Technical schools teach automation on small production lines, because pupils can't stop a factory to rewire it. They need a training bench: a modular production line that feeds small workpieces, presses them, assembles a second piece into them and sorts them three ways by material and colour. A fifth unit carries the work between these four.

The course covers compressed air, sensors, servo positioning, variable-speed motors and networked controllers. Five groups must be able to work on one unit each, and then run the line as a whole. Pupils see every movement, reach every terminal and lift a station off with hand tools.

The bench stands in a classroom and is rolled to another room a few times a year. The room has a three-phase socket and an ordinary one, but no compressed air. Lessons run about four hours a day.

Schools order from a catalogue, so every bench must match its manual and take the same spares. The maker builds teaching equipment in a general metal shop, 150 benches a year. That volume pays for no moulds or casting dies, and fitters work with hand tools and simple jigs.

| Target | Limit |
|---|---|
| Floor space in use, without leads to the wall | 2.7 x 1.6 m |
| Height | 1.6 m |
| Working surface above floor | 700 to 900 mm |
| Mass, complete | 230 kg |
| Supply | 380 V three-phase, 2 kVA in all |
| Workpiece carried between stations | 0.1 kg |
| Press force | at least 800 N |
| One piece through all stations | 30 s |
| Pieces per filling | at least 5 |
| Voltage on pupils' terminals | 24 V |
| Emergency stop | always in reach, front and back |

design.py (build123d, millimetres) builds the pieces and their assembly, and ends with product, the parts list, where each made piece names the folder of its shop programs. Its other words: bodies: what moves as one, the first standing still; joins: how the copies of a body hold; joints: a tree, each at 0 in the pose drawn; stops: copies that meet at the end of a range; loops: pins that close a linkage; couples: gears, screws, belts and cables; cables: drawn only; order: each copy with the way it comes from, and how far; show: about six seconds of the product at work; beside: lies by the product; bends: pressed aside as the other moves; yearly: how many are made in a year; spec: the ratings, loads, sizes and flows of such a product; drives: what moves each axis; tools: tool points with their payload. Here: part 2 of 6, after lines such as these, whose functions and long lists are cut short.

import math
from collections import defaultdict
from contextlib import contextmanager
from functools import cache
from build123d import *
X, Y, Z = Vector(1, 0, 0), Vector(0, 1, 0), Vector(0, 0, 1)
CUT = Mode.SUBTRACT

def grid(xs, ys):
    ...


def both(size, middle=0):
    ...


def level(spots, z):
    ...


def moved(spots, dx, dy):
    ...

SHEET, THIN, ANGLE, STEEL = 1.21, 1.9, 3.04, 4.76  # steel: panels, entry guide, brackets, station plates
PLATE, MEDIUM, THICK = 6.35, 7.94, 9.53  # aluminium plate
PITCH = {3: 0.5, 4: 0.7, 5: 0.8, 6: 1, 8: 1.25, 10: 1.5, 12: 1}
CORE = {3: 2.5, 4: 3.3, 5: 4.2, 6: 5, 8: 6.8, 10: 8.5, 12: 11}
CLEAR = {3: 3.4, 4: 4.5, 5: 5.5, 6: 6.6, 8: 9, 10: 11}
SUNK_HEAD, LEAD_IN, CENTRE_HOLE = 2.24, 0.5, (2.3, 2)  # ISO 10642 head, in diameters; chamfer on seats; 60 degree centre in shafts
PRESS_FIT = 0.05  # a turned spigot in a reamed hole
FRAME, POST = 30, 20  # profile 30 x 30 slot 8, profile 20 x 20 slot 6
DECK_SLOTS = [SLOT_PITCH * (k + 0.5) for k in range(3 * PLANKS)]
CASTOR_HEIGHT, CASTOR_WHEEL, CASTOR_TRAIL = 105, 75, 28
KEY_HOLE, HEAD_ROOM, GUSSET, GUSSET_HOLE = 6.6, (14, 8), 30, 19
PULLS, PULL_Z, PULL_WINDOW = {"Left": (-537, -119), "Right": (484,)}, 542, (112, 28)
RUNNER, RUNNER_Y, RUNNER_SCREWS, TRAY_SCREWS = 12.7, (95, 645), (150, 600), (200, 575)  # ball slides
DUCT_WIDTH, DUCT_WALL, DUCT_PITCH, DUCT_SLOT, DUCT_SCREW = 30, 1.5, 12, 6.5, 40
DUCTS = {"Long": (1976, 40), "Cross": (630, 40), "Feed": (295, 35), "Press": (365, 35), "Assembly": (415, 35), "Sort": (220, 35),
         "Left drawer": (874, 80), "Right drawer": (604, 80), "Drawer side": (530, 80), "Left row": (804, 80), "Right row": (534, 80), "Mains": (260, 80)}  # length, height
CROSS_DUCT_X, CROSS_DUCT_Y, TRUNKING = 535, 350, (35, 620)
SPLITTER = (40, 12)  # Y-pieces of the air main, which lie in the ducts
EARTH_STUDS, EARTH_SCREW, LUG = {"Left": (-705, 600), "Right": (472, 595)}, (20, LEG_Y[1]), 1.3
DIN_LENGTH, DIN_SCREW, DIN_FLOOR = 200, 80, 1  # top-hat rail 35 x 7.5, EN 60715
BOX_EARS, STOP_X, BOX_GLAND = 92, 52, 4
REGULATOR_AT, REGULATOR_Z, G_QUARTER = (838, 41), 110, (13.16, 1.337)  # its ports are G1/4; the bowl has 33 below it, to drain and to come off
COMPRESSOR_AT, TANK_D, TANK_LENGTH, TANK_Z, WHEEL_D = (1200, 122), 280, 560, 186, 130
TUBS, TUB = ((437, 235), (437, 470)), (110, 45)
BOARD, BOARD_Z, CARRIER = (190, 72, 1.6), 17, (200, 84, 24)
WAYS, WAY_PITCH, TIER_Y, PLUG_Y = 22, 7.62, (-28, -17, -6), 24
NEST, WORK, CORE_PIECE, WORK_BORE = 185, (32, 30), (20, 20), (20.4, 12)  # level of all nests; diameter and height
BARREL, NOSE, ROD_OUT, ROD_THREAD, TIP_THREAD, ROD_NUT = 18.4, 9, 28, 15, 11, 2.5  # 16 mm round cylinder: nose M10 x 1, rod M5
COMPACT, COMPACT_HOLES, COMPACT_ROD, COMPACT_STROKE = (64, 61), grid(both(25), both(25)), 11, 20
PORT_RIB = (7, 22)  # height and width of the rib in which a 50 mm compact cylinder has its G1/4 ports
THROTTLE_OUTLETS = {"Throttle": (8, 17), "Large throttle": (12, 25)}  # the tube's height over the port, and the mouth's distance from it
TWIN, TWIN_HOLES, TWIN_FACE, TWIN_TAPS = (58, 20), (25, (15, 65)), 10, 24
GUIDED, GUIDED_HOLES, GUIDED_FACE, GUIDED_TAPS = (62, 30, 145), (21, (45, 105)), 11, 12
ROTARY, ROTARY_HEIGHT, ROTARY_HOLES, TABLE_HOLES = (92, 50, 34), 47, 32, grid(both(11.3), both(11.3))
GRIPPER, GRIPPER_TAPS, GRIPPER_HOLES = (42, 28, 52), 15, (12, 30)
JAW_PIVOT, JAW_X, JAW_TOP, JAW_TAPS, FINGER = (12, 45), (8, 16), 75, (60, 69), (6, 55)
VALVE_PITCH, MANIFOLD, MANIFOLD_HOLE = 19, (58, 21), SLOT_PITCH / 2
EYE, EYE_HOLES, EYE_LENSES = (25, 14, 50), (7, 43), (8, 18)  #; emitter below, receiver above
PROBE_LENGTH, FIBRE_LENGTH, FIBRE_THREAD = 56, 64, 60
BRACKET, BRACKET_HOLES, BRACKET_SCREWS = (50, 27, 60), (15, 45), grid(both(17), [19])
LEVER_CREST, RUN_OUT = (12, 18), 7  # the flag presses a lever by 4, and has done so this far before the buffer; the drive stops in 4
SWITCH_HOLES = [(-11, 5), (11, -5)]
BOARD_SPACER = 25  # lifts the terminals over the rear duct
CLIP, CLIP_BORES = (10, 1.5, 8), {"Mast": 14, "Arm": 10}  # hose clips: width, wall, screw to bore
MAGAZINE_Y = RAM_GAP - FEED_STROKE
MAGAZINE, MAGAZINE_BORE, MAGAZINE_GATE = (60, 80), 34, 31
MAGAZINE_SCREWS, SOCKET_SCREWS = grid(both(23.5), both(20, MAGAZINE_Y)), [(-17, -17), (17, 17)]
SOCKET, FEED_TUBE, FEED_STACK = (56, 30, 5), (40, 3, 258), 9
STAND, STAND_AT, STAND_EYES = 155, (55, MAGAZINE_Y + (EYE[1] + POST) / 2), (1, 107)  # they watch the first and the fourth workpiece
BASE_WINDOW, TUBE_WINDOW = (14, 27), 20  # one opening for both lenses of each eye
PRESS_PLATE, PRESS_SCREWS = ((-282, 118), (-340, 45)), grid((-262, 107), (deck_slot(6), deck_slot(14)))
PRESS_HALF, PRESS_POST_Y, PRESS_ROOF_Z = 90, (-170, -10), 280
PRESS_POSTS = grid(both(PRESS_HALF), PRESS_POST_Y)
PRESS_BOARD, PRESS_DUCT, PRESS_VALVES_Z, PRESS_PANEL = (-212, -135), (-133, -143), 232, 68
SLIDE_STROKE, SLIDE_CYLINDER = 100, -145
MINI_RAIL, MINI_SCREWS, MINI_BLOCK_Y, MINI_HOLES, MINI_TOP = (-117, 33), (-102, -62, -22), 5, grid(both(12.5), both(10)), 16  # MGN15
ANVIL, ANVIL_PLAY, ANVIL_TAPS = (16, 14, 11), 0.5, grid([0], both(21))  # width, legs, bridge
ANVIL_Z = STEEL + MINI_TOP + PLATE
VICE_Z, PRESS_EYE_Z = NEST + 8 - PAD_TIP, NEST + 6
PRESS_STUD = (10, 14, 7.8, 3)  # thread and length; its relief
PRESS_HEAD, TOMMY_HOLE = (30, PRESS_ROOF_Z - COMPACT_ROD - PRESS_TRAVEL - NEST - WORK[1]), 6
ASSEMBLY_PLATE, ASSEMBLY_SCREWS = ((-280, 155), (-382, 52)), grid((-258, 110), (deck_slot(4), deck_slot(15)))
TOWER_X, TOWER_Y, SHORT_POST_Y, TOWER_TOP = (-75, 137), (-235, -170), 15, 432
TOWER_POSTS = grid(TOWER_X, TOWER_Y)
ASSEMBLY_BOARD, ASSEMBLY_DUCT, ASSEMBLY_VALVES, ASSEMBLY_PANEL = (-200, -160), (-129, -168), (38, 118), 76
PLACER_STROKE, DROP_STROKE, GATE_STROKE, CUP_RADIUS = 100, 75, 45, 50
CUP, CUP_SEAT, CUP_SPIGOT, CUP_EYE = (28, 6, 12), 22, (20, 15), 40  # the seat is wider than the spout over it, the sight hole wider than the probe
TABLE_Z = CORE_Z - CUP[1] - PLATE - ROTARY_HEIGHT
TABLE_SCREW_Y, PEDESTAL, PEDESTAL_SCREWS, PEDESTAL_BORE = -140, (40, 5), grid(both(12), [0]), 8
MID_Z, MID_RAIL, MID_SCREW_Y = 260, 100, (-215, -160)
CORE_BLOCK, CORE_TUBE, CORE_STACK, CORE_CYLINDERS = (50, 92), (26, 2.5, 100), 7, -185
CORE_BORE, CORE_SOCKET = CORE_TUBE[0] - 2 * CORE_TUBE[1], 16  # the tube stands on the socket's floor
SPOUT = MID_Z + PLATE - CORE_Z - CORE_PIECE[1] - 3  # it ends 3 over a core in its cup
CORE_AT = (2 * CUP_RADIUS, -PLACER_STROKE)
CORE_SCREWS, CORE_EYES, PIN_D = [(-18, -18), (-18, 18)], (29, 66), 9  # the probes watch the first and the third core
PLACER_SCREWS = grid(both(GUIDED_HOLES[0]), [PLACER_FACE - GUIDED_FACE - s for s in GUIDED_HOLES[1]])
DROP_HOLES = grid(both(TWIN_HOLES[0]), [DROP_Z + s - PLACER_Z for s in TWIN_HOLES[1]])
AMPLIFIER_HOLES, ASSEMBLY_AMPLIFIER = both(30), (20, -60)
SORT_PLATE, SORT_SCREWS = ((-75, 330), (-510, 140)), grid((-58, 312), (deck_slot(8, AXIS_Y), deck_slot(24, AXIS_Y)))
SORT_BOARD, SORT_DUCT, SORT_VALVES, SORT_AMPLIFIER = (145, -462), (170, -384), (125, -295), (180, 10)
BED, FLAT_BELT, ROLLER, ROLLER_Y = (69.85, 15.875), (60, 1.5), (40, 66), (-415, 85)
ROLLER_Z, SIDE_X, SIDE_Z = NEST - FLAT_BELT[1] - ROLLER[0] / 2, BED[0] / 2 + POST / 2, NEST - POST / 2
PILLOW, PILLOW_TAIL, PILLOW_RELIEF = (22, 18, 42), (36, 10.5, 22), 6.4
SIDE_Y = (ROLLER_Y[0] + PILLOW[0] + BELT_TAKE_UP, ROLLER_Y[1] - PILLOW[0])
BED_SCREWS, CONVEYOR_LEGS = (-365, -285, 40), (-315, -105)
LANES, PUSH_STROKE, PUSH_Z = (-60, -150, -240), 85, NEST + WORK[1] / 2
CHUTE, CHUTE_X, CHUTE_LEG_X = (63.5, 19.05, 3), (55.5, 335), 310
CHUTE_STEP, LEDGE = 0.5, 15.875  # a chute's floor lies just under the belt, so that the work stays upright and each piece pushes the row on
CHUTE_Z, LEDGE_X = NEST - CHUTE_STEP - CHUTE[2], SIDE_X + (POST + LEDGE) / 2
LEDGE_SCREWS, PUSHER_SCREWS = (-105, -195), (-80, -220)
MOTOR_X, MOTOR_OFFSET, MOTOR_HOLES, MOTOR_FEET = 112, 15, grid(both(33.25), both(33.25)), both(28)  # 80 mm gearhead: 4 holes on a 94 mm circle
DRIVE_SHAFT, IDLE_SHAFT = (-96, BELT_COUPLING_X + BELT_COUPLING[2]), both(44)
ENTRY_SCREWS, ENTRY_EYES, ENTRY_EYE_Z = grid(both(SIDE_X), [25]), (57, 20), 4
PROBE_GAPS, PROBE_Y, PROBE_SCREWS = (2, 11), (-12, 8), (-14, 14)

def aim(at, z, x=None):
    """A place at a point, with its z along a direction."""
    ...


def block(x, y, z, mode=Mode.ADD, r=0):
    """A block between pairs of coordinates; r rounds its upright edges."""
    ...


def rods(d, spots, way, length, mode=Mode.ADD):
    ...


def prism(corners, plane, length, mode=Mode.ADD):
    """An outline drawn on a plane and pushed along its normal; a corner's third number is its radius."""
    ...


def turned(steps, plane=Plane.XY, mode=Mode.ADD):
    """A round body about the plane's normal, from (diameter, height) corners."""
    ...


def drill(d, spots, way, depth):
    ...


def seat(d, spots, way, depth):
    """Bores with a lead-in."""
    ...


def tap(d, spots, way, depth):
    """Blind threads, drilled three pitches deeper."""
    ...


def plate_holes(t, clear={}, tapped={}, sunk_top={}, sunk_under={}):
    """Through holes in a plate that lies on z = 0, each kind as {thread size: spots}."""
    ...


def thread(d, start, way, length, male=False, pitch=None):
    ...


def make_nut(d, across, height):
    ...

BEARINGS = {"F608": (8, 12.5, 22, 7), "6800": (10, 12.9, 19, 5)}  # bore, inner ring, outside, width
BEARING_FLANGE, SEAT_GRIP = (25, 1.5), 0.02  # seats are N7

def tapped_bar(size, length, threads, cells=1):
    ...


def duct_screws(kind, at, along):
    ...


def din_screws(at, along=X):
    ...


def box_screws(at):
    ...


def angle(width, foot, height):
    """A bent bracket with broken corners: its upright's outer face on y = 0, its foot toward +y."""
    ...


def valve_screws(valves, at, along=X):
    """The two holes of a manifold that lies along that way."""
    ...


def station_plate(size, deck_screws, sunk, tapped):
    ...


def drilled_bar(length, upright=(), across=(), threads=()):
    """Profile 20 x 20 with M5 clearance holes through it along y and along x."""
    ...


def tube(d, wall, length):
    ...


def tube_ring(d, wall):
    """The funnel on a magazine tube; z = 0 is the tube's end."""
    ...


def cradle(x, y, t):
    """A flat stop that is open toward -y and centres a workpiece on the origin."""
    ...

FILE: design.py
@cache
def make_magazine_base():
    side, height = MAGAZINE
    with BuildPart() as base:
        block(both(side / 2), both(side / 2), (0, height))
        seat(MAGAZINE_BORE, [(0, 0, height)], -Z, height)
        block(both(MAGAZINE_BORE / 2 + 0.2), both(side / 2), (0, MAGAZINE_GATE), CUT)
        drill(16, [(0, -side / 2, BRACKET_HOLES[1])], Y, side / 2)
        block((0, side / 2), both(BASE_WINDOW[0] / 2), (0, BASE_WINDOW[1]), CUT)
        drill(12, [(-side / 2, 0, BRACKET_HOLES[0])], X, side / 2)
        tap(4, level(moved(MAGAZINE_SCREWS, 0, -MAGAZINE_Y), 0), Z, 11)
        tap(3, level(SOCKET_SCREWS, height), -Z, 7)
    return base.part


@cache
def make_tube_socket():
    (d, height, floor), seat = SOCKET, FEED_TUBE[0] + 0.2
    with BuildPart() as socket:
        turned([(MAGAZINE_BORE, 0), (d, 0), (d, height - 1), (d - 2, height), (seat + 1, height), (seat, height - 0.5), (seat, floor), (MAGAZINE_BORE, floor)])
        plate_holes(height, clear={3: SOCKET_SCREWS})
        drill(4, [(0, d / 2, 18)], -Y, 10)
    return socket.part


@cache
def make_feed_tube():
    with BuildPart() as magazine:
        tube(*FEED_TUBE)
        drill(TUBE_WINDOW, [(0, 0, STAND_EYES[1] + sum(EYE_LENSES) / 2 - MAGAZINE[1] - SOCKET[2])], X, FEED_TUBE[0] / 2)
    return magazine.part


@cache
def make_feed_tube_ring():
    return tube_ring(*FEED_TUBE[:2])


@cache
def make_sensor_post():
    return tapped_bar(POST, STAND, (5, 0))


# ================================================================ made pieces: press station
@cache
def make_press_plate():
    fittings = din_screws(PRESS_BOARD, Y) + duct_screws("Press", PRESS_DUCT, Y) + moved(BRACKET_SCREWS, 0, SLIDE_CYLINDER)
    return station_plate(PRESS_PLATE, PRESS_SCREWS, PRESS_POSTS, {4: fittings, 3: grid([0], MINI_SCREWS)})


@cache
def make_press_sill():
    length = PRESS_POST_Y[1] - PRESS_POST_Y[0] + POST
    return drilled_bar(length, upright=(POST / 2, length - POST / 2))


@cache
def make_press_post():
    return tapped_bar(POST, PRESS_ROOF_Z - THICK - POST - STEEL, (5, 5))


@cache
def make_press_roof():
    with BuildPart() as roof:
        block(both(PRESS_HALF + POST / 2), (PRESS_POST_Y[0] - POST / 2, PRESS_POST_Y[1] + POST / 2), (0, THICK), r=2)
        plate_holes(THICK, tapped={6: moved(COMPACT_HOLES, 0, -SLIDE_STROKE)}, sunk_top={5: PRESS_POSTS})
        drill(PRESS_HEAD[0] + 3, [(0, -SLIDE_STROKE, 0)], Z, THICK)
    return roof.part


def valve_panel(posts, height, valves, x):
    with BuildPart() as panel:
        block((posts[0] - POST / 2, posts[1] + POST / 2), both(height / 2), (0, PLATE), r=2)
        plate_holes(PLATE, clear={5: grid(posts, both(height / 2 - 12))}, tapped={4: valve_screws(valves, (x, 0))})
    return panel.part


@cache
def make_press_valve_panel():
    return valve_panel(both(PRESS_HALF), PRESS_PANEL, 3, 0)


@cache
def make_press_head():
    (d, length), (size, stud, neck, relief) = PRESS_HEAD, PRESS_STUD
    with BuildPart() as head:
        turned([(0, -length), (d - 2, -length), (d, 1 - length), (d, 0), (neck, 0), (neck, relief), (size, relief), (size, stud - 1), (size - 2, stud), (0, stud)])
        drill(TOMMY_HOLE, [(-d / 2, 0, -length / 2)], X, d)  # for the bar that tightens it
    return head.part


@cache
def make_slide_plate():
    with BuildPart() as plate:
        block(both(20), both(GRIPPER[1] / 2 + ANVIL[1] + 2), (0, PLATE), r=2)
        plate_holes(PLATE, clear={3: moved(MINI_HOLES, 0, MINI_BLOCK_Y)}, sunk_under={5: ANVIL_TAPS})
    return plate.part


@cache
def make_anvil():
    """A bridge over the gripper: the press load goes straight down both legs, and the jaws take none of it."""
    (width, leg, bridge), front, rear, top = ANVIL, -GRIPPER[1] / 2, GRIPPER[1] / 2 + ANVIL_PLAY, NEST - ANVIL_Z
    with BuildPart() as anvil:
        prism([(front - leg, 0), (front, 0), (front, top - bridge, 7), (rear, top - bridge, 7), (rear, 0), (rear + leg, 0), (rear + leg, top, 6), (front - leg, top, 6)], Plane.YZ.offset(-width / 2), width)
        tap(5, level(ANVIL_TAPS, 0), Z, 12)
        drill(5, [(0, front - leg, STEEL + BRACKET_HOLES[1] - ANVIL_Z)], Y, leg)
        drill(4, [(0, front - leg, VICE_Z - ANVIL_Z + z) for z in GRIPPER_HOLES], Y, leg)
        drill(8.5, [(0, rear, VICE_Z - ANVIL_Z + z) for z in GRIPPER_HOLES], Y, leg)  # the gripper's screws go in through these
    return anvil.part


# ================================================================ made pieces: assembly station
@cache
def make_assembly_plate():
    fittings = din_screws(ASSEMBLY_BOARD, Y) + duct_screws("Assembly", ASSEMBLY_DUCT, Y)
    return station_plate(ASSEMBLY_PLATE, ASSEMBLY_SCREWS, grid(TOWER_X, (*TOWER_Y, SHORT_POST_Y)), {4: fittings, 3: moved(grid(AMPLIFIER_HOLES, [0]), *ASSEMBLY_AMPLIFIER)})


@cache
def make_tower_sill():
    start = TOWER_Y[0] - POST / 2
    return drilled_bar(SHORT_POST_Y + POST / 2 - start, upright=[y - start for y in (*TOWER_Y, SHORT_POST_Y)])


@cache
def make_front_tower_post():
    return tapped_bar(POST, TOWER_TOP - THICK - POST - STEEL, (5, 5))


@cache
def make_rear_tower_post():
    return drilled_bar(TOWER_TOP - THICK - POST - STEEL, upright=[TABLE_Z - PLATE - POST / 2 - POST - STEEL], threads=(5, 5))


@cache
def make_short_post():
    return tapped_bar(POST, TABLE_Z - PLATE - 2 * POST - STEEL, (5, 5))


@cache
def make_table_rail():
    length = SHORT_POST_Y - TOWER_Y[1]
    return drilled_bar(length, upright=[length - POST / 2], threads=(5, 0))


@cache
def make_shelf_rail():
    return drilled_bar(MID_RAIL, across=[y - TOWER_Y[0] + POST / 2 for y in TOWER_Y])


@cache
def make_assembly_table():
    with BuildPart() as table:
        block((TOWER_X[0] - POST / 2, TOWER_X[1] + POST / 2), (TOWER_Y[1] + POST / 2 + 1, SHORT_POST_Y + POST / 2), (0, PLATE), r=2)
        plate_holes(PLATE, clear={5: grid(TOWER_X, (TABLE_SCREW_Y, SHORT_POST_Y)), 4: PEDESTAL_SCREWS},
                    tapped={6: [(0, 0)], 5: grid([CUP_RADIUS], both(ROTARY_HOLES, -PLACER_STROKE)), 12: grid((0, 2 * CUP_RADIUS), [-PLACER_STROKE])})
    return table.part


@cache
def make_cup_arm():
    with BuildPart() as arm:
        with BuildSketch():
            SlotCenterToCenter(2 * CUP_RADIUS, 38)
        extrude(amount=PLATE)
        plate_holes(PLATE, sunk_top={5: TABLE_HOLES})
        seat(CUP_SPIGOT[0], [(x, 0, PLATE) for x in both(CUP_RADIUS)], -Z, PLATE)
    return arm.part


@cache
def make_core_cup():
    (d, floor, depth), (spigot, sight), seat = CUP, CUP_SPIGOT, CUP_SEAT
    with BuildPart() as cup:
        turned([(sight, -6), (spigot - 1, -6), (spigot + PRESS_FIT, -5.5), (spigot + PRESS_FIT, 0), (d, 0), (d, floor + depth), (seat + 2 * LEAD_IN, floor + depth), (seat, floor + depth - LEAD_IN), (seat, floor), (sight, floor)])
    return cup.part


@cache
def make_assembly_nest():
    (d, rim), floor, seat = PEDESTAL, NEST - TABLE_Z, WORK[0] + 0.6
    with BuildPart() as nest:
        turned([(0, 0), (d, 0), (d, floor + rim), (seat + 4, floor + rim), (seat, floor + rim - 2), (seat, floor), (0, floor)])
        drill(PEDESTAL_BORE, [(0, 0, 0)], Z, floor)
        tap(4, level(PEDESTAL_SCREWS, 0), Z, 11)
    return nest.part


def shelf_screws():
    return grid((TOWER_X[0] + POST, TOWER_X[1] - POST), MID_SCREW_Y)[:3] + [(TOWER_X[1] - POST, -149)]


@cache
def make_magazine_shelf():
    left, right, front, rear = TOWER_X[0] + POST / 2 + 0.5, TOWER_X[1] - POST / 2 - 0.5, TOWER_Y[0] - POST / 2, CORE_AT[1] + CORE_BLOCK[0] / 2 + 3
    with BuildPart() as plate:
        prism([(left, front, 2), (right, front, 2), (right, rear, 3), (70, rear, 3), (70, -152, 6), (left, -152, 2)], Plane.XY, PLATE)
        plate_holes(PLATE, clear={4: moved(CORE_SCREWS, *CORE_AT)}, sunk_top={4: shelf_screws()}, tapped={4: moved(BRACKET_SCREWS, CORE_AT[0], CORE_CYLINDERS)})
        drill(CORE_TUBE[0] + 1, [(*CORE_AT, 0)], Z, PLATE)
    return plate.part


@cache
def make_core_block():
    """Guides the cores past the two pins and down its spout. Each probe looks out through a hole in the far wall when no core is there."""
    side, height = CORE_BLOCK
    with BuildPart() as holder:
        block(both(side / 2), both(side / 2), (0, height))
        rods(CORE_TUBE[0], [(0, 0, 0)], -Z, SPOUT)
        drill(CORE_BORE, [(0, 0, height)], -Z, height + SPOUT)
        seat(CORE_TUBE[0] + 0.2, [(0, 0, height)], -Z, CORE_SOCKET)
        drill(PIN_D + 2, [(0, -side / 2, z) for z in BRACKET_HOLES], Y, side / 2)
        drill(12, [(side / 2, 0, z) for z in CORE_EYES], -X, side / 2)
        drill(10, [(-side / 2, 0, z) for z in CORE_EYES], X, side / 2)
        drill(4, [(0, side / 2, height - CORE_SOCKET / 2)], -Y, side / 2)
        tap(4, level(CORE_SCREWS, 0), Z, 11)
    return holder.part


@cache
def make_core_tube():
    with BuildPart() as magazine:
        tube(*CORE_TUBE)
    return magazine.part


@cache
def make_core_tube_ring():
    return tube_ring(*CORE_TUBE[:2])


@cache
def make_tower_roof():
    left, right, front, rear = TOWER_X[0] - POST / 2, TOWER_X[1] + POST / 2, TOWER_Y[0] - POST / 2 - 8, TOWER_Y[1] + POST / 2
    with BuildPart() as roof:
        prism([(left, front, 2), (right, front, 20), (right + 14, (front + rear) / 2, 40), (right, rear, 10), (left, rear, 2)], Plane.XY, THICK)
        plate_holes(THICK, clear={5: PLACER_SCREWS}, sunk_top={5: TOWER_POSTS})
    return roof.part


@cache
def make_assembly_valve_panel():
    return valve_panel(TOWER_X, ASSEMBLY_PANEL, 6, ASSEMBLY_VALVES[0])


@cache
def make_drop_plate():
    with BuildPart() as plate:
        block(both(TWIN[0] / 2 + 2), (DROP_HOLES[0][1] - 9, DROP_HOLES[1][1] + 9), (0, PLATE), r=3)
        plate_holes(PLATE, tapped={4: DROP_HOLES}, sunk_top={5: grid(both(GUIDED_TAPS), [0])})
    return plate.part


@cache
def make_picker_plate():
    with BuildPart() as plate:
        block(both(TWIN[0] / 2 + 1), both(GRIPPER[0] / 2 + 2), (0, PLATE), r=3)
        plate_holes(PLATE, clear={4: grid(both(TWIN_TAPS), [0])}, sunk_top={5: grid([0], both(GRIPPER_TAPS))})
    return plate.part


# ================================================================ made pieces: sorting station
def leg_screws():
    return [(x, y + s) for x, y in grid(both(SIDE_X), CONVEYOR_LEGS) for s in both(POST / 2)]


def chute_screws():
    return grid(both(POST / 2, CHUTE_LEG_X), LANES)


def motor_feet():
    return grid([MOTOR_X - THICK / 2], [ROLLER_Y[1] + y for y in MOTOR_FEET])


@cache
def make_sort_plate():
    fittings = din_screws(SORT_BOARD) + duct_screws("Sort", SORT_DUCT, X) + valve_screws(3, SORT_VALVES, Y)
    return station_plate(SORT_PLATE, SORT_SCREWS, leg_screws() + chute_screws() + motor_feet(), {4: fittings, 3: moved(grid(AMPLIFIER_HOLES, [0]), *SORT_AMPLIFIER)})


@cache
def make_chute_leg():
    return tapped_bar(POST, CHUTE_Z - STEEL, (5, 5), cells=2)


@cache
def make_conveyor_leg():
    return tapped_bar(POST, NEST - POST - STEEL, (5, 5), cells=4)


@cache
def make_conveyor_side():
    return drilled_bar(SIDE_Y[1] - SIDE_Y[0], upright=[y - SIDE_Y[0] for x, y in leg_screws() if x > 0], across=[y - SIDE_Y[0] for y in BED_SCREWS])


@cache
def make_conveyor_bed():
    """z runs along the belt; y = 0 is its middle height."""
    width, thick = BED
    with BuildPart() as bed:
        block(both(width / 2), both(thick / 2), (SIDE_Y[0] + 2, SIDE_Y[1] - 2))
        for way in (1, -1):
            tap(5, [(way * width / 2, NEST - FLAT_BELT[1] - thick / 2 - SIDE_Z, y) for y in BED_SCREWS], X * -way, 12)
    return bed.part


def pillow_corners():
    (inner, outer, height), (tail, thick, _), top, under = PILLOW, PILLOW_TAIL, NEST - ROLLER_Z, NEST - POST - ROLLER_Z
    return [(-outer, top - height, 4), (inner, top - height, 4), (inner, under - thick, 4), (inner + tail, under - thick), (inner + tail, under), (inner, under), (inner, top), (-outer, top, 2)]


@cache
def make_bearing_block():
    """About the roller's axis, which is z; its tail lies toward +x, under the conveyor's side. A seat in each face makes it fit left and right."""
    (inner, outer, _), (_, thick, screw), (bore, _, outside, width) = PILLOW, PILLOW_TAIL, BEARINGS["6800"]
    under = NEST - POST - ROLLER_Z
    with BuildPart() as pillow:
        prism(pillow_corners(), Plane.XY.offset(-POST / 2), POST)
        drill(bore + 4, [(0, 0, -POST / 2)], Z, POST)
        for way in (1, -1):
            seat(outside - SEAT_GRIP, [(0, 0, way * POST / 2)], Z * -way, width)
        drill(PILLOW_RELIEF, [(inner, under, -POST / 2)], Z, POST)  # corner relief
        drill(CLEAR[5], [(inner + screw, under - thick, 0)], Y, thick)
        drill(6.6, [(-outer, SIDE_Z - ROLLER_Z, 0)], X, inner + outer - 14)
        drill(6, [(inner, SIDE_Z - ROLLER_Z, 0)], -X, 14)
    return pillow.part


@cache
def make_roller():
    """Crowned, so that the belt keeps to the middle."""
    d, half, hub = ROLLER[0], ROLLER[1] / 2, BED[0] / 2
    with BuildPart() as roller:
        turned([(10, -hub), (12.5, -hub), (12.5, -half), (d - 0.6, -half), (d, 15 - half), (d, half - 15), (d - 0.6, half), (12.5, half), (12.5, hub), (10, hub)])
        drill(5, [(0, d / 2, 0)], -Y, d / 2)
    return roller.part


def shaft(z0, z1):
    mouth, depth = CENTRE_HOLE
    with BuildPart() as spindle:
        turned([(0, z0 + depth), (mouth, z0), (9, z0), (10, z0 + 0.5), (10, z1 - 0.5), (9, z1), (mouth, z1), (0, z1 - depth)])
    return spindle.part


@cache
def make_drive_shaft():
    return shaft(*DRIVE_SHAFT)


@cache
def make_idle_shaft():
    return shaft(*IDLE_SHAFT)


@cache
def make_motor_plate():
    """About the gearmotor's shaft."""
    foot = STEEL - ROLLER_Z
    with BuildPart() as plate:
        prism([(-42, foot), (42, foot), (42, MOTOR_OFFSET + 42, 4), (-42, MOTOR_OFFSET + 42, 4)], Plane.XY, THICK)
        plate_holes(THICK, clear={5: moved(MOTOR_HOLES, 0, MOTOR_OFFSET)})
        drill(35, [(0, 0, 0)], Z, THICK)
        tap(5, [(x, foot, THICK / 2) for x in MOTOR_FEET], Y, 13)
    return plate.part


@cache
def make_pusher_plate():
    with BuildPart() as plate:
        block((LANES[2] - 18, LANES[0] + 18), (-9, PUSH_Z - SIDE_Z + 14), (0, ANGLE), r=3)
        plate_holes(ANGLE, clear={5: grid(PUSHER_SCREWS, [0])})
        drill(CLEAR[10], [(y, PUSH_Z - SIDE_Z, 0) for y in LANES], Z, ANGLE)
    return plate.part


@cache
def make_probe_plate():
    with BuildPart() as plate:
        block(both(24), (-9, PUSH_Z - SIDE_Z + 13), (0, PLATE), r=3)
        plate_holes(PLATE, clear={5: grid(PROBE_SCREWS, [0])}, tapped={12: [(PROBE_Y[0], PUSH_Z - SIDE_Z)], 6: [(PROBE_Y[1], PUSH_Z - SIDE_Z)]})
    return plate.part


@cache
def make_entry_guide():
    with BuildPart() as guide:
        cradle(both(SIDE_X + POST / 2 - 1), (-14, 30), THIN)
        plate_holes(THIN, clear={3: ENTRY_SCREWS})
    return guide.part


@cache
def make_entry_stand():
    with BuildPart() as stand:
        angle(28, 25, ENTRY_EYE_Z + EYE[2] + 2)
        plate_holes(ANGLE, clear={5: [(0, 16)]})
        drill(3, [(0, 0, ENTRY_EYE_Z + s) for s in EYE_HOLES], Y, ANGLE)
    return stand.part


@cache
def make_chute_ledge():
    """A bar along the conveyor's side; z = 0 is its top, on which the chutes lie."""
    with BuildPart() as ledge:
        block(both(LEDGE / 2), (LANES[2] - CHUTE[0] / 2, LANES[0] + CHUTE[0] / 2), (-LEDGE, 0))
        drill(CLEAR[5], [(-LEDGE / 2, y, SIDE_Z - CHUTE_Z) for y in LEDGE_SCREWS], X, LEDGE)
        tap(3, [(0, y, 0) for y in LANES], -Z, 9)
    return ledge.part


@cache
def make_chute():
    width, height, wall = CHUTE
    with BuildPart() as chute:
        block(CHUTE_X, both(width / 2), (0, height))
        block(CHUTE_X, both(width / 2 - wall), (wall, height), CUT)
        plate_holes(wall, clear={5: grid(both(POST / 2, CHUTE_LEG_X), [0])}, sunk_top={3: [(LEDGE_X, 0)]})
    return chute.part


@cache
def make_chute_stop():
    with BuildPart() as stop:
        angle(CHUTE[0] - 2 * CHUTE[2] - 1, 47, 16)
        plate_holes(ANGLE, clear={5: grid([0], both(POST / 2, CHUTE_X[1] - CHUTE_LEG_X))})
    return stop.part


# ================================================================ bought pieces: bench
@cache
def make_castor_stem():
    """z = 0 is the leg's end."""
    with BuildPart() as stem:
        turned([(0, 20), (10, 20), (10, 0), (24, 0), (24, -6), (16, -6), (16, -12), (30, -12), (30, -18), (0, -18)])
    return stem.part


@cache
def make_castor_fork():
    """The wheel trails toward +x, under the brake pedal; the brake is inside the unit."""
    axle = CASTOR_WHEEL / 2 - CASTOR_HEIGHT
    with BuildPart() as fork:
        turned([(16.1, -6.05), (24, -6.05), (52, -8), (54, -14), (50, -22), (0, -22), (0, -18.05), (30.1, -18.05), (30.1, -11.95), (16.1, -11.95)])
        prism([(-24, -22), (30, -22), (CASTOR_TRAIL + 14, axle - 10, 12), (CASTOR_TRAIL - 12, axle - 10, 10)], Plane.XZ.offset(-18), 36)
        block((-40, 70), both(15.5), (-CASTOR_HEIGHT, -25), CUT)
        prism([(20, -15), (60, -15), (92, -27), (92, -30), (60, -19), (20, -22)], Plane.XZ.offset(-14), 28)
        rods(8, [(CASTOR_TRAIL, -21, axle)], Y, 42)
    return fork.part


@cache
def make_castor_wheel():
    d = CASTOR_WHEEL
    with BuildPart() as wheel:
        turned([(8.1, -15), (22, -15), (26, -9), (d - 22, -9), (d - 18, -14), (d - 5, -14), (d, -8), (d, 8), (d - 5, 14), (d - 18, 14), (d - 22, 9), (26, 9), (22, 15), (8.1, 15)])
    return wheel.part


@cache
def make_corner_bracket():
    with BuildPart() as bracket:
        prism([(0, 0), (GUSSET, 0), (GUSSET, 5), (5, GUSSET), (0, GUSSET)], Plane.XZ.offset(-14), 28)
        block((5, GUSSET), both(11), (5, GUSSET), CUT)
        drill(CLEAR[6], [(GUSSET_HOLE, 0, 0)], Z, 5)
        drill(CLEAR[6], [(0, 0, GUSSET_HOLE)], X, 5)
    return bracket.part


@cache
def make_runner_channel():
    """z = 0 lies on the frame; x runs along the slide, from its middle."""
    half, middle = (RUNNER_Y[1] - RUNNER_Y[0]) / 2, sum(RUNNER_Y) / 2
    with BuildPart() as channel:
        block(both(half), both(22.5), (0, RUNNER - 1))
        block(both(half), both(21), (1.5, RUNNER - 2.2), CUT)
        block(both(half), both(15.1), (1.5, RUNNER), CUT)
        plate_holes(1.5, clear={5: [(y - middle, 0) for y in RUNNER_SCREWS]})
    return channel.part


@cache
def make_runner_blade():
    half, middle = (RUNNER_Y[1] - RUNNER_Y[0]) / 2, sum(RUNNER_Y) / 2
    with BuildPart() as blade:
        block(both(half), both(20.9), (1.6, RUNNER - 2.3))
        block(both(half), both(15), (RUNNER - 3, RUNNER))
        block(both(half), both(13.5), (0, RUNNER - 3), CUT)
        block(both(half), (13.5, 19.5), (0, RUNNER - 4), CUT)
        block(both(half), (-13.5, -19.5), (0, RUNNER - 4), CUT)
        drill(11, [(y - middle, 0, 0) for y in RUNNER_SCREWS], Z, RUNNER)
        drill(4, [(y - middle, 0, 0) for y in TRAY_SCREWS], Z, RUNNER)
    return blade.part


@cache
def make_drawer_pull():
    """Snaps into its window; z = 0 is the drawer's face."""
    w, h = PULL_WINDOW[0] / 2 - 0.2, PULL_WINDOW[1] / 2 - 0.2
    with BuildPart() as pull:
        block(both(w + 5), both(h + 4), (0, 2.5), r=3)
        block(both(w), both(h), (-15, 0), r=1.5)
        for way in (1, -1):
            prism([(way * h, -SHEET), (way * (h + 0.7), -SHEET), (way * h, -7)], Plane.YZ.offset(-20), 40)
        block(both(w - 1.5), both(h - 1.5), (-13.5, 0), CUT, r=1)
        block(both(w - 1.5), (1.5 - h, h - 8), (0, 2.5), CUT, r=1)
    return pull.part


def duct_side(height):
    """Half of a duct's section, with the bead that its lid snaps over."""
    w, t = DUCT_WIDTH / 2, DUCT_WALL
    return [(w, 0), (w, height - 7), (w - 1.8, height - 6), (w - 1.8, height - 4), (w - 1.2, height - 4), (w - 1.8, height - 1.2), (w - 3, height - 1.2), (w - 3, height - 7), (w - t, height - 8), (w - t, t)]


@cache
def make_duct(kind):
    length, height = DUCTS[kind]
    half = duct_side(height)
    with BuildPart() as duct:
        prism(half + [(-y, z) for y, z in half[::-1]], Plane.YZ.offset(-length / 2), length)
        plate_holes(DUCT_WALL, clear={4: cross_duct_screws() if kind == "Cross" else duct_screws(kind, (0, 0), X)})
        with BuildSketch(Plane.XZ.offset(-DUCT_WIDTH)):
            with Locations((0, height / 2 - 1)):
                with GridLocations(DUCT_PITCH, 0, int(length / DUCT_PITCH / 2) * 2 - 1, 1):
                    Rectangle(DUCT_SLOT, height - 15)
        extrude(amount=2 * DUCT_WIDTH, mode=CUT, clean=False)
    return duct.part


def cross_duct_screws():
    return [(DECK_SLOTS[k] - CROSS_DUCT_Y, 0) for k in (2, 16)]


@cache
def make_duct_lid(kind):
    (length, height), w = DUCTS[kind], DUCT_WIDTH / 2
    half = [(w, height), (w, height - 5.8), (w - 1, height - 5.8), (w - 1.7, height - 4), (w - 1.1, height - 4), (w - 1.1, height - 1.2)]
    with BuildPart() as lid:
        prism(half + [(-y, z) for y, z in half[::-1]], Plane.YZ.offset(-length / 2), length)
    return lid.part


@cache
def make_trunking():
    side, length = TRUNKING
    with BuildPart() as trunk:
        block(both(length / 2), both(side / 2 - 2), (0, side), r=0)
        block(both(length / 2), both(side / 2 - 3.5), (1.5, side - 1.5), CUT)
        plate_holes(1.5, clear={4: grid(both(250), [0])})
        drill(9, [(x, 0, side) for x in both(250)], -Z, 2)
    return trunk.part


@cache
def make_end_cap(size):
    with BuildPart() as cap:
        block(both(size / 2), both(size / 2), (0, 3), r=1.5)
        rods(CORE[8 if size == FRAME else 5] + 0.04, [(0, 0, 0)], -Z, 5)
    return cap.part


@cache
def make_din_rail():
    half = [(13.5, 0), (13.5, 6.5), (17.5, 6.5), (17.5, 7.5), (12.5, 7.5), (12.5, DIN_FLOOR)]
    with BuildPart() as rail:
        prism(half + [(-y, z) for y, z in half[::-1]], Plane.YZ.offset(-DIN_LENGTH / 2), DIN_LENGTH)
        plate_holes(DIN_FLOOR, clear={4: din_screws((0, 0))})
    return rail.part


def din_foot(length):
    """The groove and catches by which a device sits on the top-hat rail."""
    half = [(18.5, 3), (17, 6.5), (17.6, 6.5), (17.6, 7.5)]
    prism(half + [(-y, z) for y, z in half[::-1]], Plane.YZ.offset(-length / 2), length, CUT)


def carrier_pegs():
    return [(BOARD[0] / 2, y, 14) for y in both(CARRIER[1] / 2 - 3.5)]


@cache
def make_board_carrier():
    (length, width, height), (long, wide, thick) = CARRIER, BOARD
    with BuildPart() as carrier:
        prism([(-width / 2, 9, 2), (-30, 3), (30, 3), (width / 2, 9, 2), (width / 2, height, 3), (-width / 2, height, 3)], Plane.YZ.offset(-length / 2), length / 2 + long / 2)
        block(both(long / 2 + 0.1), both(wide / 2 - 1.5), (11, height), CUT)
        block(both(long / 2 + 0.1), both(wide / 2 + 0.1), (BOARD_Z, BOARD_Z + thick + 0.1), CUT)
        drill(3, carrier_pegs(), -X, 6)
        din_foot(length)
    return carrier.part


@cache
def make_carrier_end():
    (length, width, height) = CARRIER
    with BuildPart() as cap:
        prism([(-width / 2, 9, 2), (width / 2, 9, 2), (width / 2, height, 3), (-width / 2, height, 3)], Plane.YZ.offset(BOARD[0] / 2), (length - BOARD[0]) / 2)
        rods(3.04, carrier_pegs(), -X, 5)
    return cap.part


def way_x(k):
    return (k - (WAYS - 1) / 2) * WAY_PITCH


@cache
def make_terminal_block():
    """Three tiers: 0 V, 24 V and signal; wires come in from -y."""
    tops, steps = (16, 28, 40), [y - 5.5 for y in TIER_Y] + [TIER_Y[2] + 5.5]
    with BuildPart() as terminals:
        prism([(steps[0], 0), (steps[3], 0), (steps[3], 30), (steps[3] - 2, tops[2]), (steps[2], tops[2]), (steps[2], tops[1]), (steps[1], tops[1]), (steps[1], tops[0]), (steps[0], tops[0])], Plane.YZ.offset(-WAYS * WAY_PITCH / 2), WAYS * WAY_PITCH)
        with Locations(*[(way_x(k), y, top) for k in range(WAYS) for y, top in zip(TIER_Y, tops)]):
            Box(4, 4, 5, mode=CUT)
        with Locations(*[(way_x(k), y, top - 7) for k in range(WAYS) for y, top in zip(steps, tops)]):
            Box(4, 6, 4.5, mode=CUT)
    return terminals.part


@cache
def make_d_sub_socket():
    with BuildPart() as socket:
        block(both(26.5), both(6.2), (0, 6), r=1)
        block(both(19), both(4), (6, 12), r=2)
    return socket.part

@cache
def make_d_sub_plug():
    with BuildPart() as plug:
        prism([(-28, 6), (28, 6), (28, 22), (10, 44), (-10, 44), (-28, 22)], Plane.XZ.offset(-8), 16)
        rods(11, [(0, 0, 44)], Z, 6)
        rods(5, [(x, 0, 20) for x in both(23.5)], Z, 20)
        block(both(19), both(4), (6, 12), CUT, r=2)
    return plug.part


def din_device(length, width, height, shoulder):
    """A case on the top-hat rail, with a terminal shoulder along each side."""
    block(both(length / 2), both(width / 2), (3, shoulder), r=2)
    block(both(length / 2), both(width / 2 - 16), (shoulder, height), r=2)
    with Locations(*[(x, y, shoulder) for x in range(int(12 - length / 2), int(length / 2 - 8), 15) for y in both(width / 2 - 8)]):
        Box(7, 7, 6, mode=CUT)
    din_foot(length)


@cache
def make_plc():
    with BuildPart() as plc:
        din_device(182, 90, 84, 76)
    return plc.part


@cache
def make_breakers():
    with BuildPart() as breakers:
        din_device(180, 80, 68, 50)
        with Locations(*[(x, 0, 72) for x in range(-81, 82, 18)]):
            Box(12, 8, 10)
    return breakers.part


@cache
def make_power_supply():
    with BuildPart() as supply:
        din_device(86, 125, 110, 100)
    return supply.part


@cache
def make_safety_relay():
    with BuildPart() as relay:
        din_device(45, 100, 115, 85)
    return relay.part


@cache
def make_contactor():
    with BuildPart() as contactor:
        din_device(45, 78, 90, 65)
    return contactor.part


@cache
def make_fuse_block():
    with BuildPart() as fuses:
        din_device(110, 70, 60, 42)
    return fuses.part


@cache
def make_cable_gland():
    with BuildPart() as gland:
        turned([(10, -8), (16, -8), (16, 0), (15.2, 0), (15.2, 5.5), (21.2, 5.5), (21.2, 19), (15.2, 25), (10, 25)])
        add(make_nut(15.2, 19, 3.5))
    return gland.part


def eared_case(width, height):
    block(both(BOX_EARS - 8), both(width / 2), (0, height), r=4)
    block(both(BOX_EARS + 8), both(14), (0, 2), r=3)
    plate_holes(2, clear={4: box_screws((0, 0))})


@cache
def make_servo_drive():
    with BuildPart() as case:
        eared_case(130, 45)
        with Locations(*[(x, 15, 45) for x in range(-66, 67, 12)]):
            Box(5, 80, 8, mode=CUT)
        for x, y in (*grid((-55, 0, 55), [67.5]), (0, -67.5)):  # mains, motor and encoder at the back, signals in front
            block(both(18, x), both(7.5, y), (12, 30))
    return case.part


@cache
def make_inverter():
    with BuildPart() as case:
        eared_case(80, 118)
        block((-20, 50), both(26), (118, 124), r=3)
        rods(22, [(-5, 0, 124)], Z, 8)
    return case.part


@cache
def make_button_box():
    """Three lamps, start, reset and a selector, and a gland for their lead."""
    with BuildPart() as box:
        eared_case(80, 55)
        rods(22, level(grid((-62, -28, 6), both(19)), 55), Z, 10)
        block(both(BOX_EARS - 11), both(37), (3, 52), CUT, r=2)
        drill(22, [(STOP_X, 0, 55)], -Z, 10)
        drill(10, [(STOP_X, -40, 30)], Y, 5)
        rods(12, [(0, -40, 30)], -Y, BOX_GLAND)
    return box.part


@cache
def make_tube_splitter():
    (length, d), middle = SPLITTER, SPLITTER[1] / 2
    mouths = [(-length / 2, 0, middle), *[(4, y, middle) for y in both(middle)]]
    with BuildPart() as splitter:
        block(both(6), both(d), (0, d), r=2)
        rods(d - 0.5, mouths, X, length / 2 - 4)
        drill(6.2, mouths, X, length / 2 - 4)
        block(both(4), both(middle + 2), both(2, middle), CUT)
    return splitter.part


@cache
def make_hose_clip(kind):
    """Its screw is on the origin; the hoses run along y."""
    (width, wall, reach), d = CLIP, CLIP_BORES[kind]
    middle = [(reach + d / 2, -width / 2, d / 2)]
    with BuildPart() as clip:
        block((-5, reach + d / 2), both(width / 2), (0, wall))
        rods(d + 2 * wall, middle, Y, width)
        drill(d, middle, Y, width)
        plate_holes(wall, clear={4: [(0, 0)]})
    return clip.part


@cache
def make_board_spacer():
    with BuildPart() as spacer:
        with BuildSketch():
            RegularPolygon(4, 6, major_radius=False)
        extrude(amount=BOARD_SPACER)
        rods(4, [(0, 0, 0)], -Z, 7)
        drill(4, [(0, 0, BOARD_SPACER)], -Z, 10)
    return spacer.part


@cache
def make_earth_lug():
    with BuildPart() as lug:
        rods(9, [(0, 0, 0)], Z, LUG)
        block((0, 9), both(2), (0, LUG))
        rods(5, [(7, 0, 2.5)], X, 9)
        drill(4.3, [(0, 0, 0)], Z, LUG)
    return lug.part


@cache
def make_stop_button():
    with BuildPart() as button:
        turned([(0, -34), (22, -34), (22, 0), (28, 0), (28, 8), (20, 8), (20, 14), (40, 14), (40, 20), (30, 26), (0, 28)])
    return button.part


@cache
def make_regulator():
    """Filter-regulator with gauge and soft-start dump valve; its back lies on y = 0, its ports run along x at y = 20."""
    with BuildPart() as unit:
        block(both(20), (0, 40), (-14, 16), r=4)
        turned([(0, -74), (8, -74), (8, -64), (26, -60), (32, -50), (32, -14), (0, -14)], Plane((0, 20, 0)))
        turned([(0, 16), (32, 16), (30, 24), (26, 26), (26, 42), (22, 46), (0, 46)], Plane((0, 20, 0)))
        rods(12, [(0, 40, 0)], Y, 8)
        rods(40, [(0, 48, 0)], Y, 18)
        rods(13, [(20, 20, 0)], X, 16)
        drill(G_QUARTER[0], [(-20, 20, 0)], X, 8)
        drill(4, [(x, 0, 0) for x in both(13)], Y, 9)
    return unit.part


@cache
def make_shut_off_valve():
    with BuildPart() as valve:
        turned([(0, -8), (G_QUARTER[0], -8), (G_QUARTER[0], 0), (19, 0), (19, 8), (27, 10), (27, 40), (19, 42), (19, 52), (13, 52), (13, 66), (0, 66)])
    return valve.part


@cache
def make_air_tank():
    """y runs from the front dome to the back; z = 0 is the floor."""
    r, dome = TANK_D / 2, 75
    with BuildPart() as tank:
        for outer, mode in ((r, Mode.ADD), (r - 2.5, CUT)):
            with BuildSketch(Plane.XY.offset(TANK_Z)) as half:
                with Locations((0, dome), (0, TANK_LENGTH - dome)):
                    Ellipse(outer, dome - r + outer)
                with Locations((0, TANK_LENGTH / 2)):
                    Rectangle(2 * outer, TANK_LENGTH - 2 * dome)
                split(bisect_by=Plane.YZ)
            revolve(half.sketch, Axis((0, 0, TANK_Z), Y), mode=mode)
        for y in (dome, TANK_LENGTH - dome):
            turned([(TANK_D - 2, -3), (TANK_D + 3, -2), (TANK_D + 3, 2), (TANK_D - 2, 3)], Plane((0, y, TANK_Z), z_dir=Y))
        block(both(90), (130, 350), (TANK_Z + r + 8, TANK_Z + r + 12))
        for x in both(88):
            block(both(2, x), (130, 350), (TANK_Z + 107, TANK_Z + r + 8))
            block(both(2, x), (100, 140), (WHEEL_D / 2 - 12, TANK_Z - 107))
        rods(14, [(x, 120, WHEEL_D / 2) for x in (-172, 88)], X, 84)
        rods(40, [(0, TANK_LENGTH - 110, 0)], Z, TANK_Z - r + 2)
        rods(20, [(0, 420, TANK_Z + r - 1)], Z, 25)
        rods(16, [(0, 5, TANK_Z + 40)], -Y, 10)  # inspection plug
    return tank.part


@cache
def make_compressor_wheel():
    d = WHEEL_D
    with BuildPart() as wheel:
        turned([(14, -18), (36, -18), (42, -8), (d - 44, -8), (d - 36, -18), (d - 10, -18), (d, -10), (d, 10), (d - 10, 18), (d - 36, 18), (d - 44, 8), (42, 8), (36, 18), (14, 18)])
        with PolarLocations(d / 4, 6):
            Box(d / 2 - 36, 4, 28)  # ribs
    return wheel.part


@cache
def make_compressor_pump():
    """Oil-free twin pump, lying along the tank; z = 0 is the saddle."""
    with BuildPart() as pump:
        block(both(70), both(50), (0, 22), r=8)
        turned([(0, -118), (96, -118), (118, -104), (118, -52), (108, -48), (108, 48), (118, 52), (118, 104), (96, 118), (0, 118)], Plane((0, 0, 72), z_dir=Y))
        for y in both(78):
            rods(62, [(0, y, 110)], Z, 50)
            rods(72, [(0, y, z) for z in (135, 143, 151)], Z, 3)  # cooling fins
            block(both(42), both(36, y), (160, 178), r=8)
            for x in range(-30, 31, 15):
                block(both(2.5, x), both(32, y), (178, 188))
        rods(14, [(x, -50, 169) for x in both(22)], Y, 100)
        rods(46, [(-52, -60, 118)], Y, 100)
        rods(50, [(40, 78, 160)], X, 26)
    return pump.part


@cache
def make_fan_cowl():
    with BuildPart() as cowl:
        turned([(0, 0), (108, 0), (108, 12), (92, 26), (0, 26)])
        with Locations((0, 0, 26)):
            with PolarLocations(28, 12):
                Box(26, 5, 10, mode=CUT)
    return cowl.part


@cache
def make_pressure_switch():
    with BuildPart() as switch:
        block(both(32), both(28), (0, 75), r=8)
        rods(14, [(-70, 0, 14)], X, 140)
        rods(46, [(-50, -12, 44)], Y, 24)
    return switch.part


@cache
def make_mains_plug():
    with BuildPart() as plug:
        turned([(0, 0), (24, 0), (34, 20), (60, 45), (60, 88), (56, 88), (56, 125), (51, 125), (51, 90), (0, 90)])
        with Locations((0, 0, 105)):
            with PolarLocations(13, 5):
                Cylinder(2.5, 30)
    return plug.part


@cache
def make_compressor_plug():
    with BuildPart() as plug:
        turned([(0, 0), (12, 0), (16, 18), (36, 28), (36, 48), (0, 48)])
        with Locations((0, 0, 57)):
            with PolarLocations(9, 3):
                Box(6.4, 1.5, 18)
    return plug.part


@cache
def make_core_tub():
    d, height = TUB
    with BuildPart() as tub:
        turned([(0, 0), (d - 14, 0), (d - 4, height - 3), (d, height - 3), (d, height), (d - 6, height), (d - 16, 1), (0, 1)])
    return tub.part


@cache
def make_tub_lid():
    d = TUB[0]
    with BuildPart() as lid:
        turned([(0, 7), (d - 30, 6), (d - 8, 0), (d, 0), (d, 1), (d - 7, 1), (d - 29, 7), (0, 8)])
    return lid.part


# ================================================================ bought pieces: pneumatics
def round_length(stroke):
    return stroke + 47


def round_ports(stroke):
    return [((BARREL / 2, 0, z), X) for z in (-6, 6 - round_length(stroke))]


def twin_length(stroke):
    return stroke + 50


def twin_ports(stroke):
    return [((0, TWIN[1] / 2, z), Y) for z in (-8, 8 - twin_length(stroke))]


def twin_switches(stroke):
    return [((13, TWIN[1] / 2, z), Y) for z in (-32, 22 - twin_length(stroke))]


COMPACT_PORTS, COMPACT_SWITCHES = [((COMPACT[0] / 2 + PORT_RIB[0], 0, z), X) for z in (-11, -50)], [((-COMPACT[0] / 2, y, z), -X) for y, z in ((-12, -20), (12, -42))]
GUIDED_PORTS, GUIDED_SWITCHES = [((-GUIDED[0] / 2, 9, z), -X) for z in (-10, -135)], [((0, GUIDED[1] / 2, z), Y) for z in (-25, -120)]
ROTARY_PORTS, ROTARY_SWITCHES = [((-ROTARY[0] / 2, y, 24), -X) for y in both(13)], [((x, ROTARY[1] / 2, 17), Y) for x in both(20)]
GRIPPER_PORTS, GRIPPER_SWITCHES = [((x, GRIPPER[1] / 2, z), Y) for x, z in ((-13, 16), (13, 16))], [((GRIPPER[0] / 2, 0, 22), X)]
M5_PORT, QUARTER_PORT = (5, PITCH[5], 4), (*G_QUARTER, 8)  # diameter, pitch, depth


def air_ports(ports, switches=(), along=Z, size=M5_PORT):
    """Ports, and the grooves that reed switches clamp in."""
    d, _, depth = size
    for at, way in ports:
        drill(d, [at], -way, depth)
    for at, way in switches:
        with Locations(aim(at, way, along)):
            Box(30, 4, 3, mode=CUT)


def port_threads(ports, size=M5_PORT):
    d, pitch, depth = size
    return [thread(d, at, -way, depth, pitch=pitch) for at, way in ports]


@cache
def make_round_cylinder(stroke):
    """z = 0 is the shoulder of its nose."""
    length = round_length(stroke)
    with BuildPart() as barrel:
        turned([(5.1, NOSE), (10, NOSE), (10, 0), (BARREL, 0), (BARREL, 1 - length), (BARREL - 2, -length), (0, -length), (0, -33.5 - stroke), (16, -33.5 - stroke), (16, -13.5), (5.1, -13.5)])
        air_ports(round_ports(stroke))
    return barrel.part


@cache
def make_round_rod(stroke):
    with BuildPart() as rod:
        turned([(0, ROD_OUT), (5, ROD_OUT), (5, -13.5 - stroke), (15.9, -13.5 - stroke), (15.9, -33.5 - stroke), (0, -33.5 - stroke)])
    return rod.part


@cache
def make_compact_cylinder():
    side, length = COMPACT
    with BuildPart() as body:
        block(both(side / 2), both(side / 2), (-length, 0), r=7)
        block((side / 2, side / 2 + PORT_RIB[0]), both(PORT_RIB[1] / 2), (-length, 0))
        drill(20.1, [(0, 0, 0)], -Z, 16)
        drill(50, [(0, 0, -16)], -Z, COMPACT_STROKE + 18)
        drill(CLEAR[6], level(COMPACT_HOLES, 0), -Z, length)
        air_ports(COMPACT_PORTS, COMPACT_SWITCHES, size=QUARTER_PORT)
    return body.part


@cache
def make_compact_rod():
    face = -16 - COMPACT_STROKE
    with BuildPart() as rod:
        turned([(10, COMPACT_ROD), (20, COMPACT_ROD), (20, face), (49.9, face), (49.9, face - 18), (0, face - 18), (0, COMPACT_ROD - 17), (10, COMPACT_ROD - 17)])
    return rod.part


@cache
def make_twin_cylinder(stroke):
    width, thick = TWIN
    with BuildPart() as body:
        block(both(width / 2), both(thick / 2), (-twin_length(stroke), 0), r=1.5)
        drill(8.1, [(x, 0, 0) for x in both(13)], -Z, 28)
        drill(15, [(x, 0, -28) for x in both(13)], -Z, stroke + 18)
        drill(CLEAR[4], [(x, -thick / 2, -s) for x, s in grid(both(TWIN_HOLES[0]), TWIN_HOLES[1])], Y, thick)
        air_ports(twin_ports(stroke), twin_switches(stroke))
    return body.part


@cache
def make_twin_rods(stroke):
    with BuildPart() as slide:
        block(both(TWIN[0] / 2), both(TWIN[1] / 2 - 1), (1, TWIN_FACE), r=1)
        rods(8, [(x, 0, 1) for x in both(13)], -Z, stroke + 29)
        rods(14.9, [(x, 0, -28 - stroke) for x in both(13)], -Z, 18)
        drill(4, [(x, 0, TWIN_FACE) for x in both(TWIN_TAPS)], -Z, 9)
    return slide.part


def guided_taps():
    return [(x, -GUIDED[1] / 2, -s) for x, s in grid(both(GUIDED_HOLES[0]), GUIDED_HOLES[1])]


@cache
def make_guided_cylinder():
    width, thick, length = GUIDED
    with BuildPart() as body:
        block(both(width / 2), both(thick / 2), (-length, 0), r=3)
        drill(10.1, [(x, 0, 0) for x in both(GUIDED_HOLES[0])], -Z, length)
        drill(8.1, [(0, 0, 0)], -Z, 18)
        drill(16, [(0, 0, -18)], -Z, PLACER_STROKE + 16)
        drill(5, guided_taps(), Y, 8)
        air_ports(GUIDED_PORTS, GUIDED_SWITCHES)
    return body.part


@cache
def make_guided_rods():
    with BuildPart() as slide:
        block(both(GUIDED[0] / 2 - 1), both(GUIDED[1] / 2 - 1), (1, GUIDED_FACE), r=2)
        rods(10, [(x, 0, 1) for x in both(GUIDED_HOLES[0])], -Z, GUIDED[2] + PLACER_STROKE + 12)
        rods(8, [(0, 0, 1)], -Z, PLACER_STROKE + 19)
        rods(15.9, [(0, 0, -18 - PLACER_STROKE)], -Z, 16)
        drill(5, [(x, 0, GUIDED_FACE) for x in both(GUIDED_TAPS)], -Z, 10)
    return slide.part


@cache
def make_tail_plate():
    with BuildPart() as plate:
        block(both(GUIDED[0] / 2), both(11), (-10, 0), r=2)
        drill(9.96, [(x, 0, 0) for x in both(GUIDED_HOLES[0])], -Z, 10)
    return plate.part


@cache
def make_rotary_actuator():
    length, width, height = ROTARY
    with BuildPart() as body:
        block(both(length / 2), both(width / 2), (0, height), r=2)
        rods(8, [(-length / 2, y, 9) for y in both(13)], -X, 28)  # shock absorbers, which are also the stops, and their lock nuts
        rods(13, [(-length / 2, y, 9) for y in both(13)], -X, 5)
        turned([(0, 4), (30.1, 4), (30.1, 12), (20.1, 12), (20.1, height), (0, height)], mode=CUT)
        drill(CLEAR[5], [(x, 0, 0) for x in both(ROTARY_HOLES)], Z, height)
        drill(9.5, [(x, 0, height) for x in both(ROTARY_HOLES)], -Z, 6)
        air_ports(ROTARY_PORTS, ROTARY_SWITCHES, X)
    return body.part


@cache
def make_rotary_table():
    with BuildPart() as table:
        turned([(0, 4.05), (30, 4.05), (30, 11.95), (20, 11.95), (20, ROTARY[2] + 0.5), (46, ROTARY[2] + 0.5), (46, ROTARY_HEIGHT), (0, ROTARY_HEIGHT)])
        drill(5, level(TABLE_HOLES, ROTARY_HEIGHT), -Z, 9)
    return table.part


@cache
def make_gripper():
    """It stands on z = 0; the jaws part along x."""
    width, thick, height = GRIPPER
    with BuildPart() as body:
        block(both(width / 2), both(thick / 2), (0, height), r=2)
        block(both(width / 2), both(5.1), (JAW_PIVOT[1] - 7, height), CUT)
        rods(4, [(x, -6, JAW_PIVOT[1]) for x in both(JAW_PIVOT[0])], Y, 12)
        drill(5, [(x, 0, 0) for x in both(GRIPPER_TAPS)], Z, 9)
        drill(CLEAR[4], [(0, -thick / 2, z) for z in GRIPPER_HOLES], Y, thick)
        air_ports(GRIPPER_PORTS, GRIPPER_SWITCHES)
    return body.part


@cache
def make_gripper_jaw():
    with BuildPart() as jaw:
        block(JAW_X, both(5), (JAW_PIVOT[1], JAW_TOP))
        rods(JAW_X[1] - JAW_X[0], [(JAW_PIVOT[0], -5, JAW_PIVOT[1])], Y, 10)
        drill(4.1, [(JAW_PIVOT[0], -5, JAW_PIVOT[1])], Y, 10)
        drill(4, [(JAW_X[1], 0, z) for z in JAW_TAPS], -X, JAW_X[1] - JAW_X[0])
    return jaw.part


@cache
def make_throttle():
    """One-way flow control for 4 mm tube; the tube leaves toward +x."""
    height, mouth = THROTTLE_OUTLETS["Throttle"]
    with BuildPart() as throttle:
        turned([(0, -3.5), (5, -3.5), (5, 0), (9, 0), (9, 14), (4, 14), (4, 18), (7, 18), (7, 22), (0, 22)])
        rods(8.5, [(0, 0, height)], X, mouth)
        drill(4.2, [(mouth, 0, height)], -X, 10)
    return throttle.part


@cache
def make_large_throttle():
    """The same for a G1/4 port."""
    height, mouth = THROTTLE_OUTLETS["Large throttle"]
    with BuildPart() as throttle:
        turned([(0, -6.5), (G_QUARTER[0], -6.5), (G_QUARTER[0], 0), (18.5, 0), (18.5, 21), (6, 21), (6, 26), (11, 26), (11, 32), (0, 32)])
        rods(9.5, [(0, 0, height)], X, mouth)
        drill(4.2, [(mouth, 0, height)], -X, 10)
    return throttle.part


@cache
def make_reed_switch():
    with BuildPart() as switch:
        block(both(11), both(3.5), (0, 6), r=1)
        block(both(11), both(2), (-1.5, 0))
    return switch.part


@cache
def make_band_switch():
    with BuildPart() as switch:
        rods(BARREL + 1.6, [(0, 0, -2.5)], Z, 5)
        block((BARREL / 2 - 0.5, BARREL / 2 + 6), both(3.5), both(10))
        drill(BARREL, [(0, 0, -10)], Z, 20)
    return switch.part


@cache
def make_manifold(valves):
    half, (width, height) = VALVE_PITCH * (valves + 1) / 2, MANIFOLD
    with BuildPart() as manifold:
        block(both(half), both(width / 2), (0, height), r=1)
        rods(13, [(half, 0, height / 2)], X, 14)
        drill(6.2, [(half + 14, 0, height / 2)], -X, 2 * half + 8)
        plate_holes(height, clear={4: valve_screws(valves, (0, 0))})
    return manifold.part


@cache
def make_valve():
    with BuildPart() as valve:
        block(both(9), both(28), (0, 27), r=1)
        rods(10.5, [(0, y, 27) for y in both(9)], Z, 12)
        drill(4.2, [(0, y, 39) for y in both(9)], -Z, 11)
        rods(5, [(0, -22, 27)], Z, 2)  # manual override
        rods(4.5, [(-5.5, 22, 27), (5.5, 17, 27)], Z, 1.5)  # heads of its screws
    return valve.part


@cache
def make_valve_coil():
    with BuildPart() as coil:
        block(both(8.5), (-62, -28), (1, 26), r=2)
        block(both(8), (-60, -36), (26, 48), r=2)
        rods(12, [(0, -62, 13)], -Y, 8)
    return coil.part


@cache
def make_silencer():
    with BuildPart() as silencer:
        turned([(0, 0), (12, 0), (12, 5), (15, 6), (15, 26), (11, 30), (0, 30)])
    return silencer.part


# ================================================================ bought pieces: sensors
@cache
def make_photo_eye():
    """It looks toward -x; its holes run along y through x = 0."""
    depth, thick, height = EYE
    with BuildPart() as eye:
        block((5 - depth, 5), both(thick / 2), (0, height), r=2)
        drill(8, [(5 - depth, 0, z) for z in EYE_LENSES], X, 1)
        drill(CLEAR[3], [(0, -thick / 2, z) for z in EYE_HOLES], Y, thick)
    return eye.part


@cache
def make_barrel_sensor():
    """M12 x 1; z = 0 is its sensing face."""
    with BuildPart() as sensor:
        turned([(0, 0), (12, 0), (12, -46), (10, -46), (10, -52), (6, -PROBE_LENGTH), (0, -PROBE_LENGTH)])
    return sensor.part


@cache
def make_fibre_head():
    with BuildPart() as head:
        turned([(0, 0), (6, 0), (6, -FIBRE_THREAD), (4.5, -FIBRE_THREAD), (4.5, -FIBRE_LENGTH), (0, -FIBRE_LENGTH)])
    return head.part


@cache
def make_fibre_amplifier():
    with BuildPart() as amplifier:
        block(both(25), both(5.5), (0, 32), r=1)
        block(both(35), both(5.5), (0, 4), r=1)
        plate_holes(4, clear={3: grid(AMPLIFIER_HOLES, [0])})
    return amplifier.part


@cache
def make_limit_switch():
    with BuildPart() as switch:
        block(both(15), both(9), (0, 10), r=2)
        plate_holes(10, clear={3: SWITCH_HOLES})
    return switch.part


@cache
def make_switch_lever():
    x, out = LEVER_CREST
    line = [(-14, -9.3), (-10, -9.3), (x, -out), (x + 2, -out), (x + 6, 2 - out)]
    with BuildPart() as lever:
        prism(line + [(u, v + 0.3) for u, v in line[::-1]], Plane.XY.offset(2.5), 5)
    return lever.part


@cache
def make_home_switch():
    with BuildPart() as switch:
        block(both(15), both(9), (0, 10), r=2)
        block((-30, -15), (-12, 6), (0, 18), r=2)
        plate_holes(10, clear={3: SWITCH_HOLES})
    return switch.part
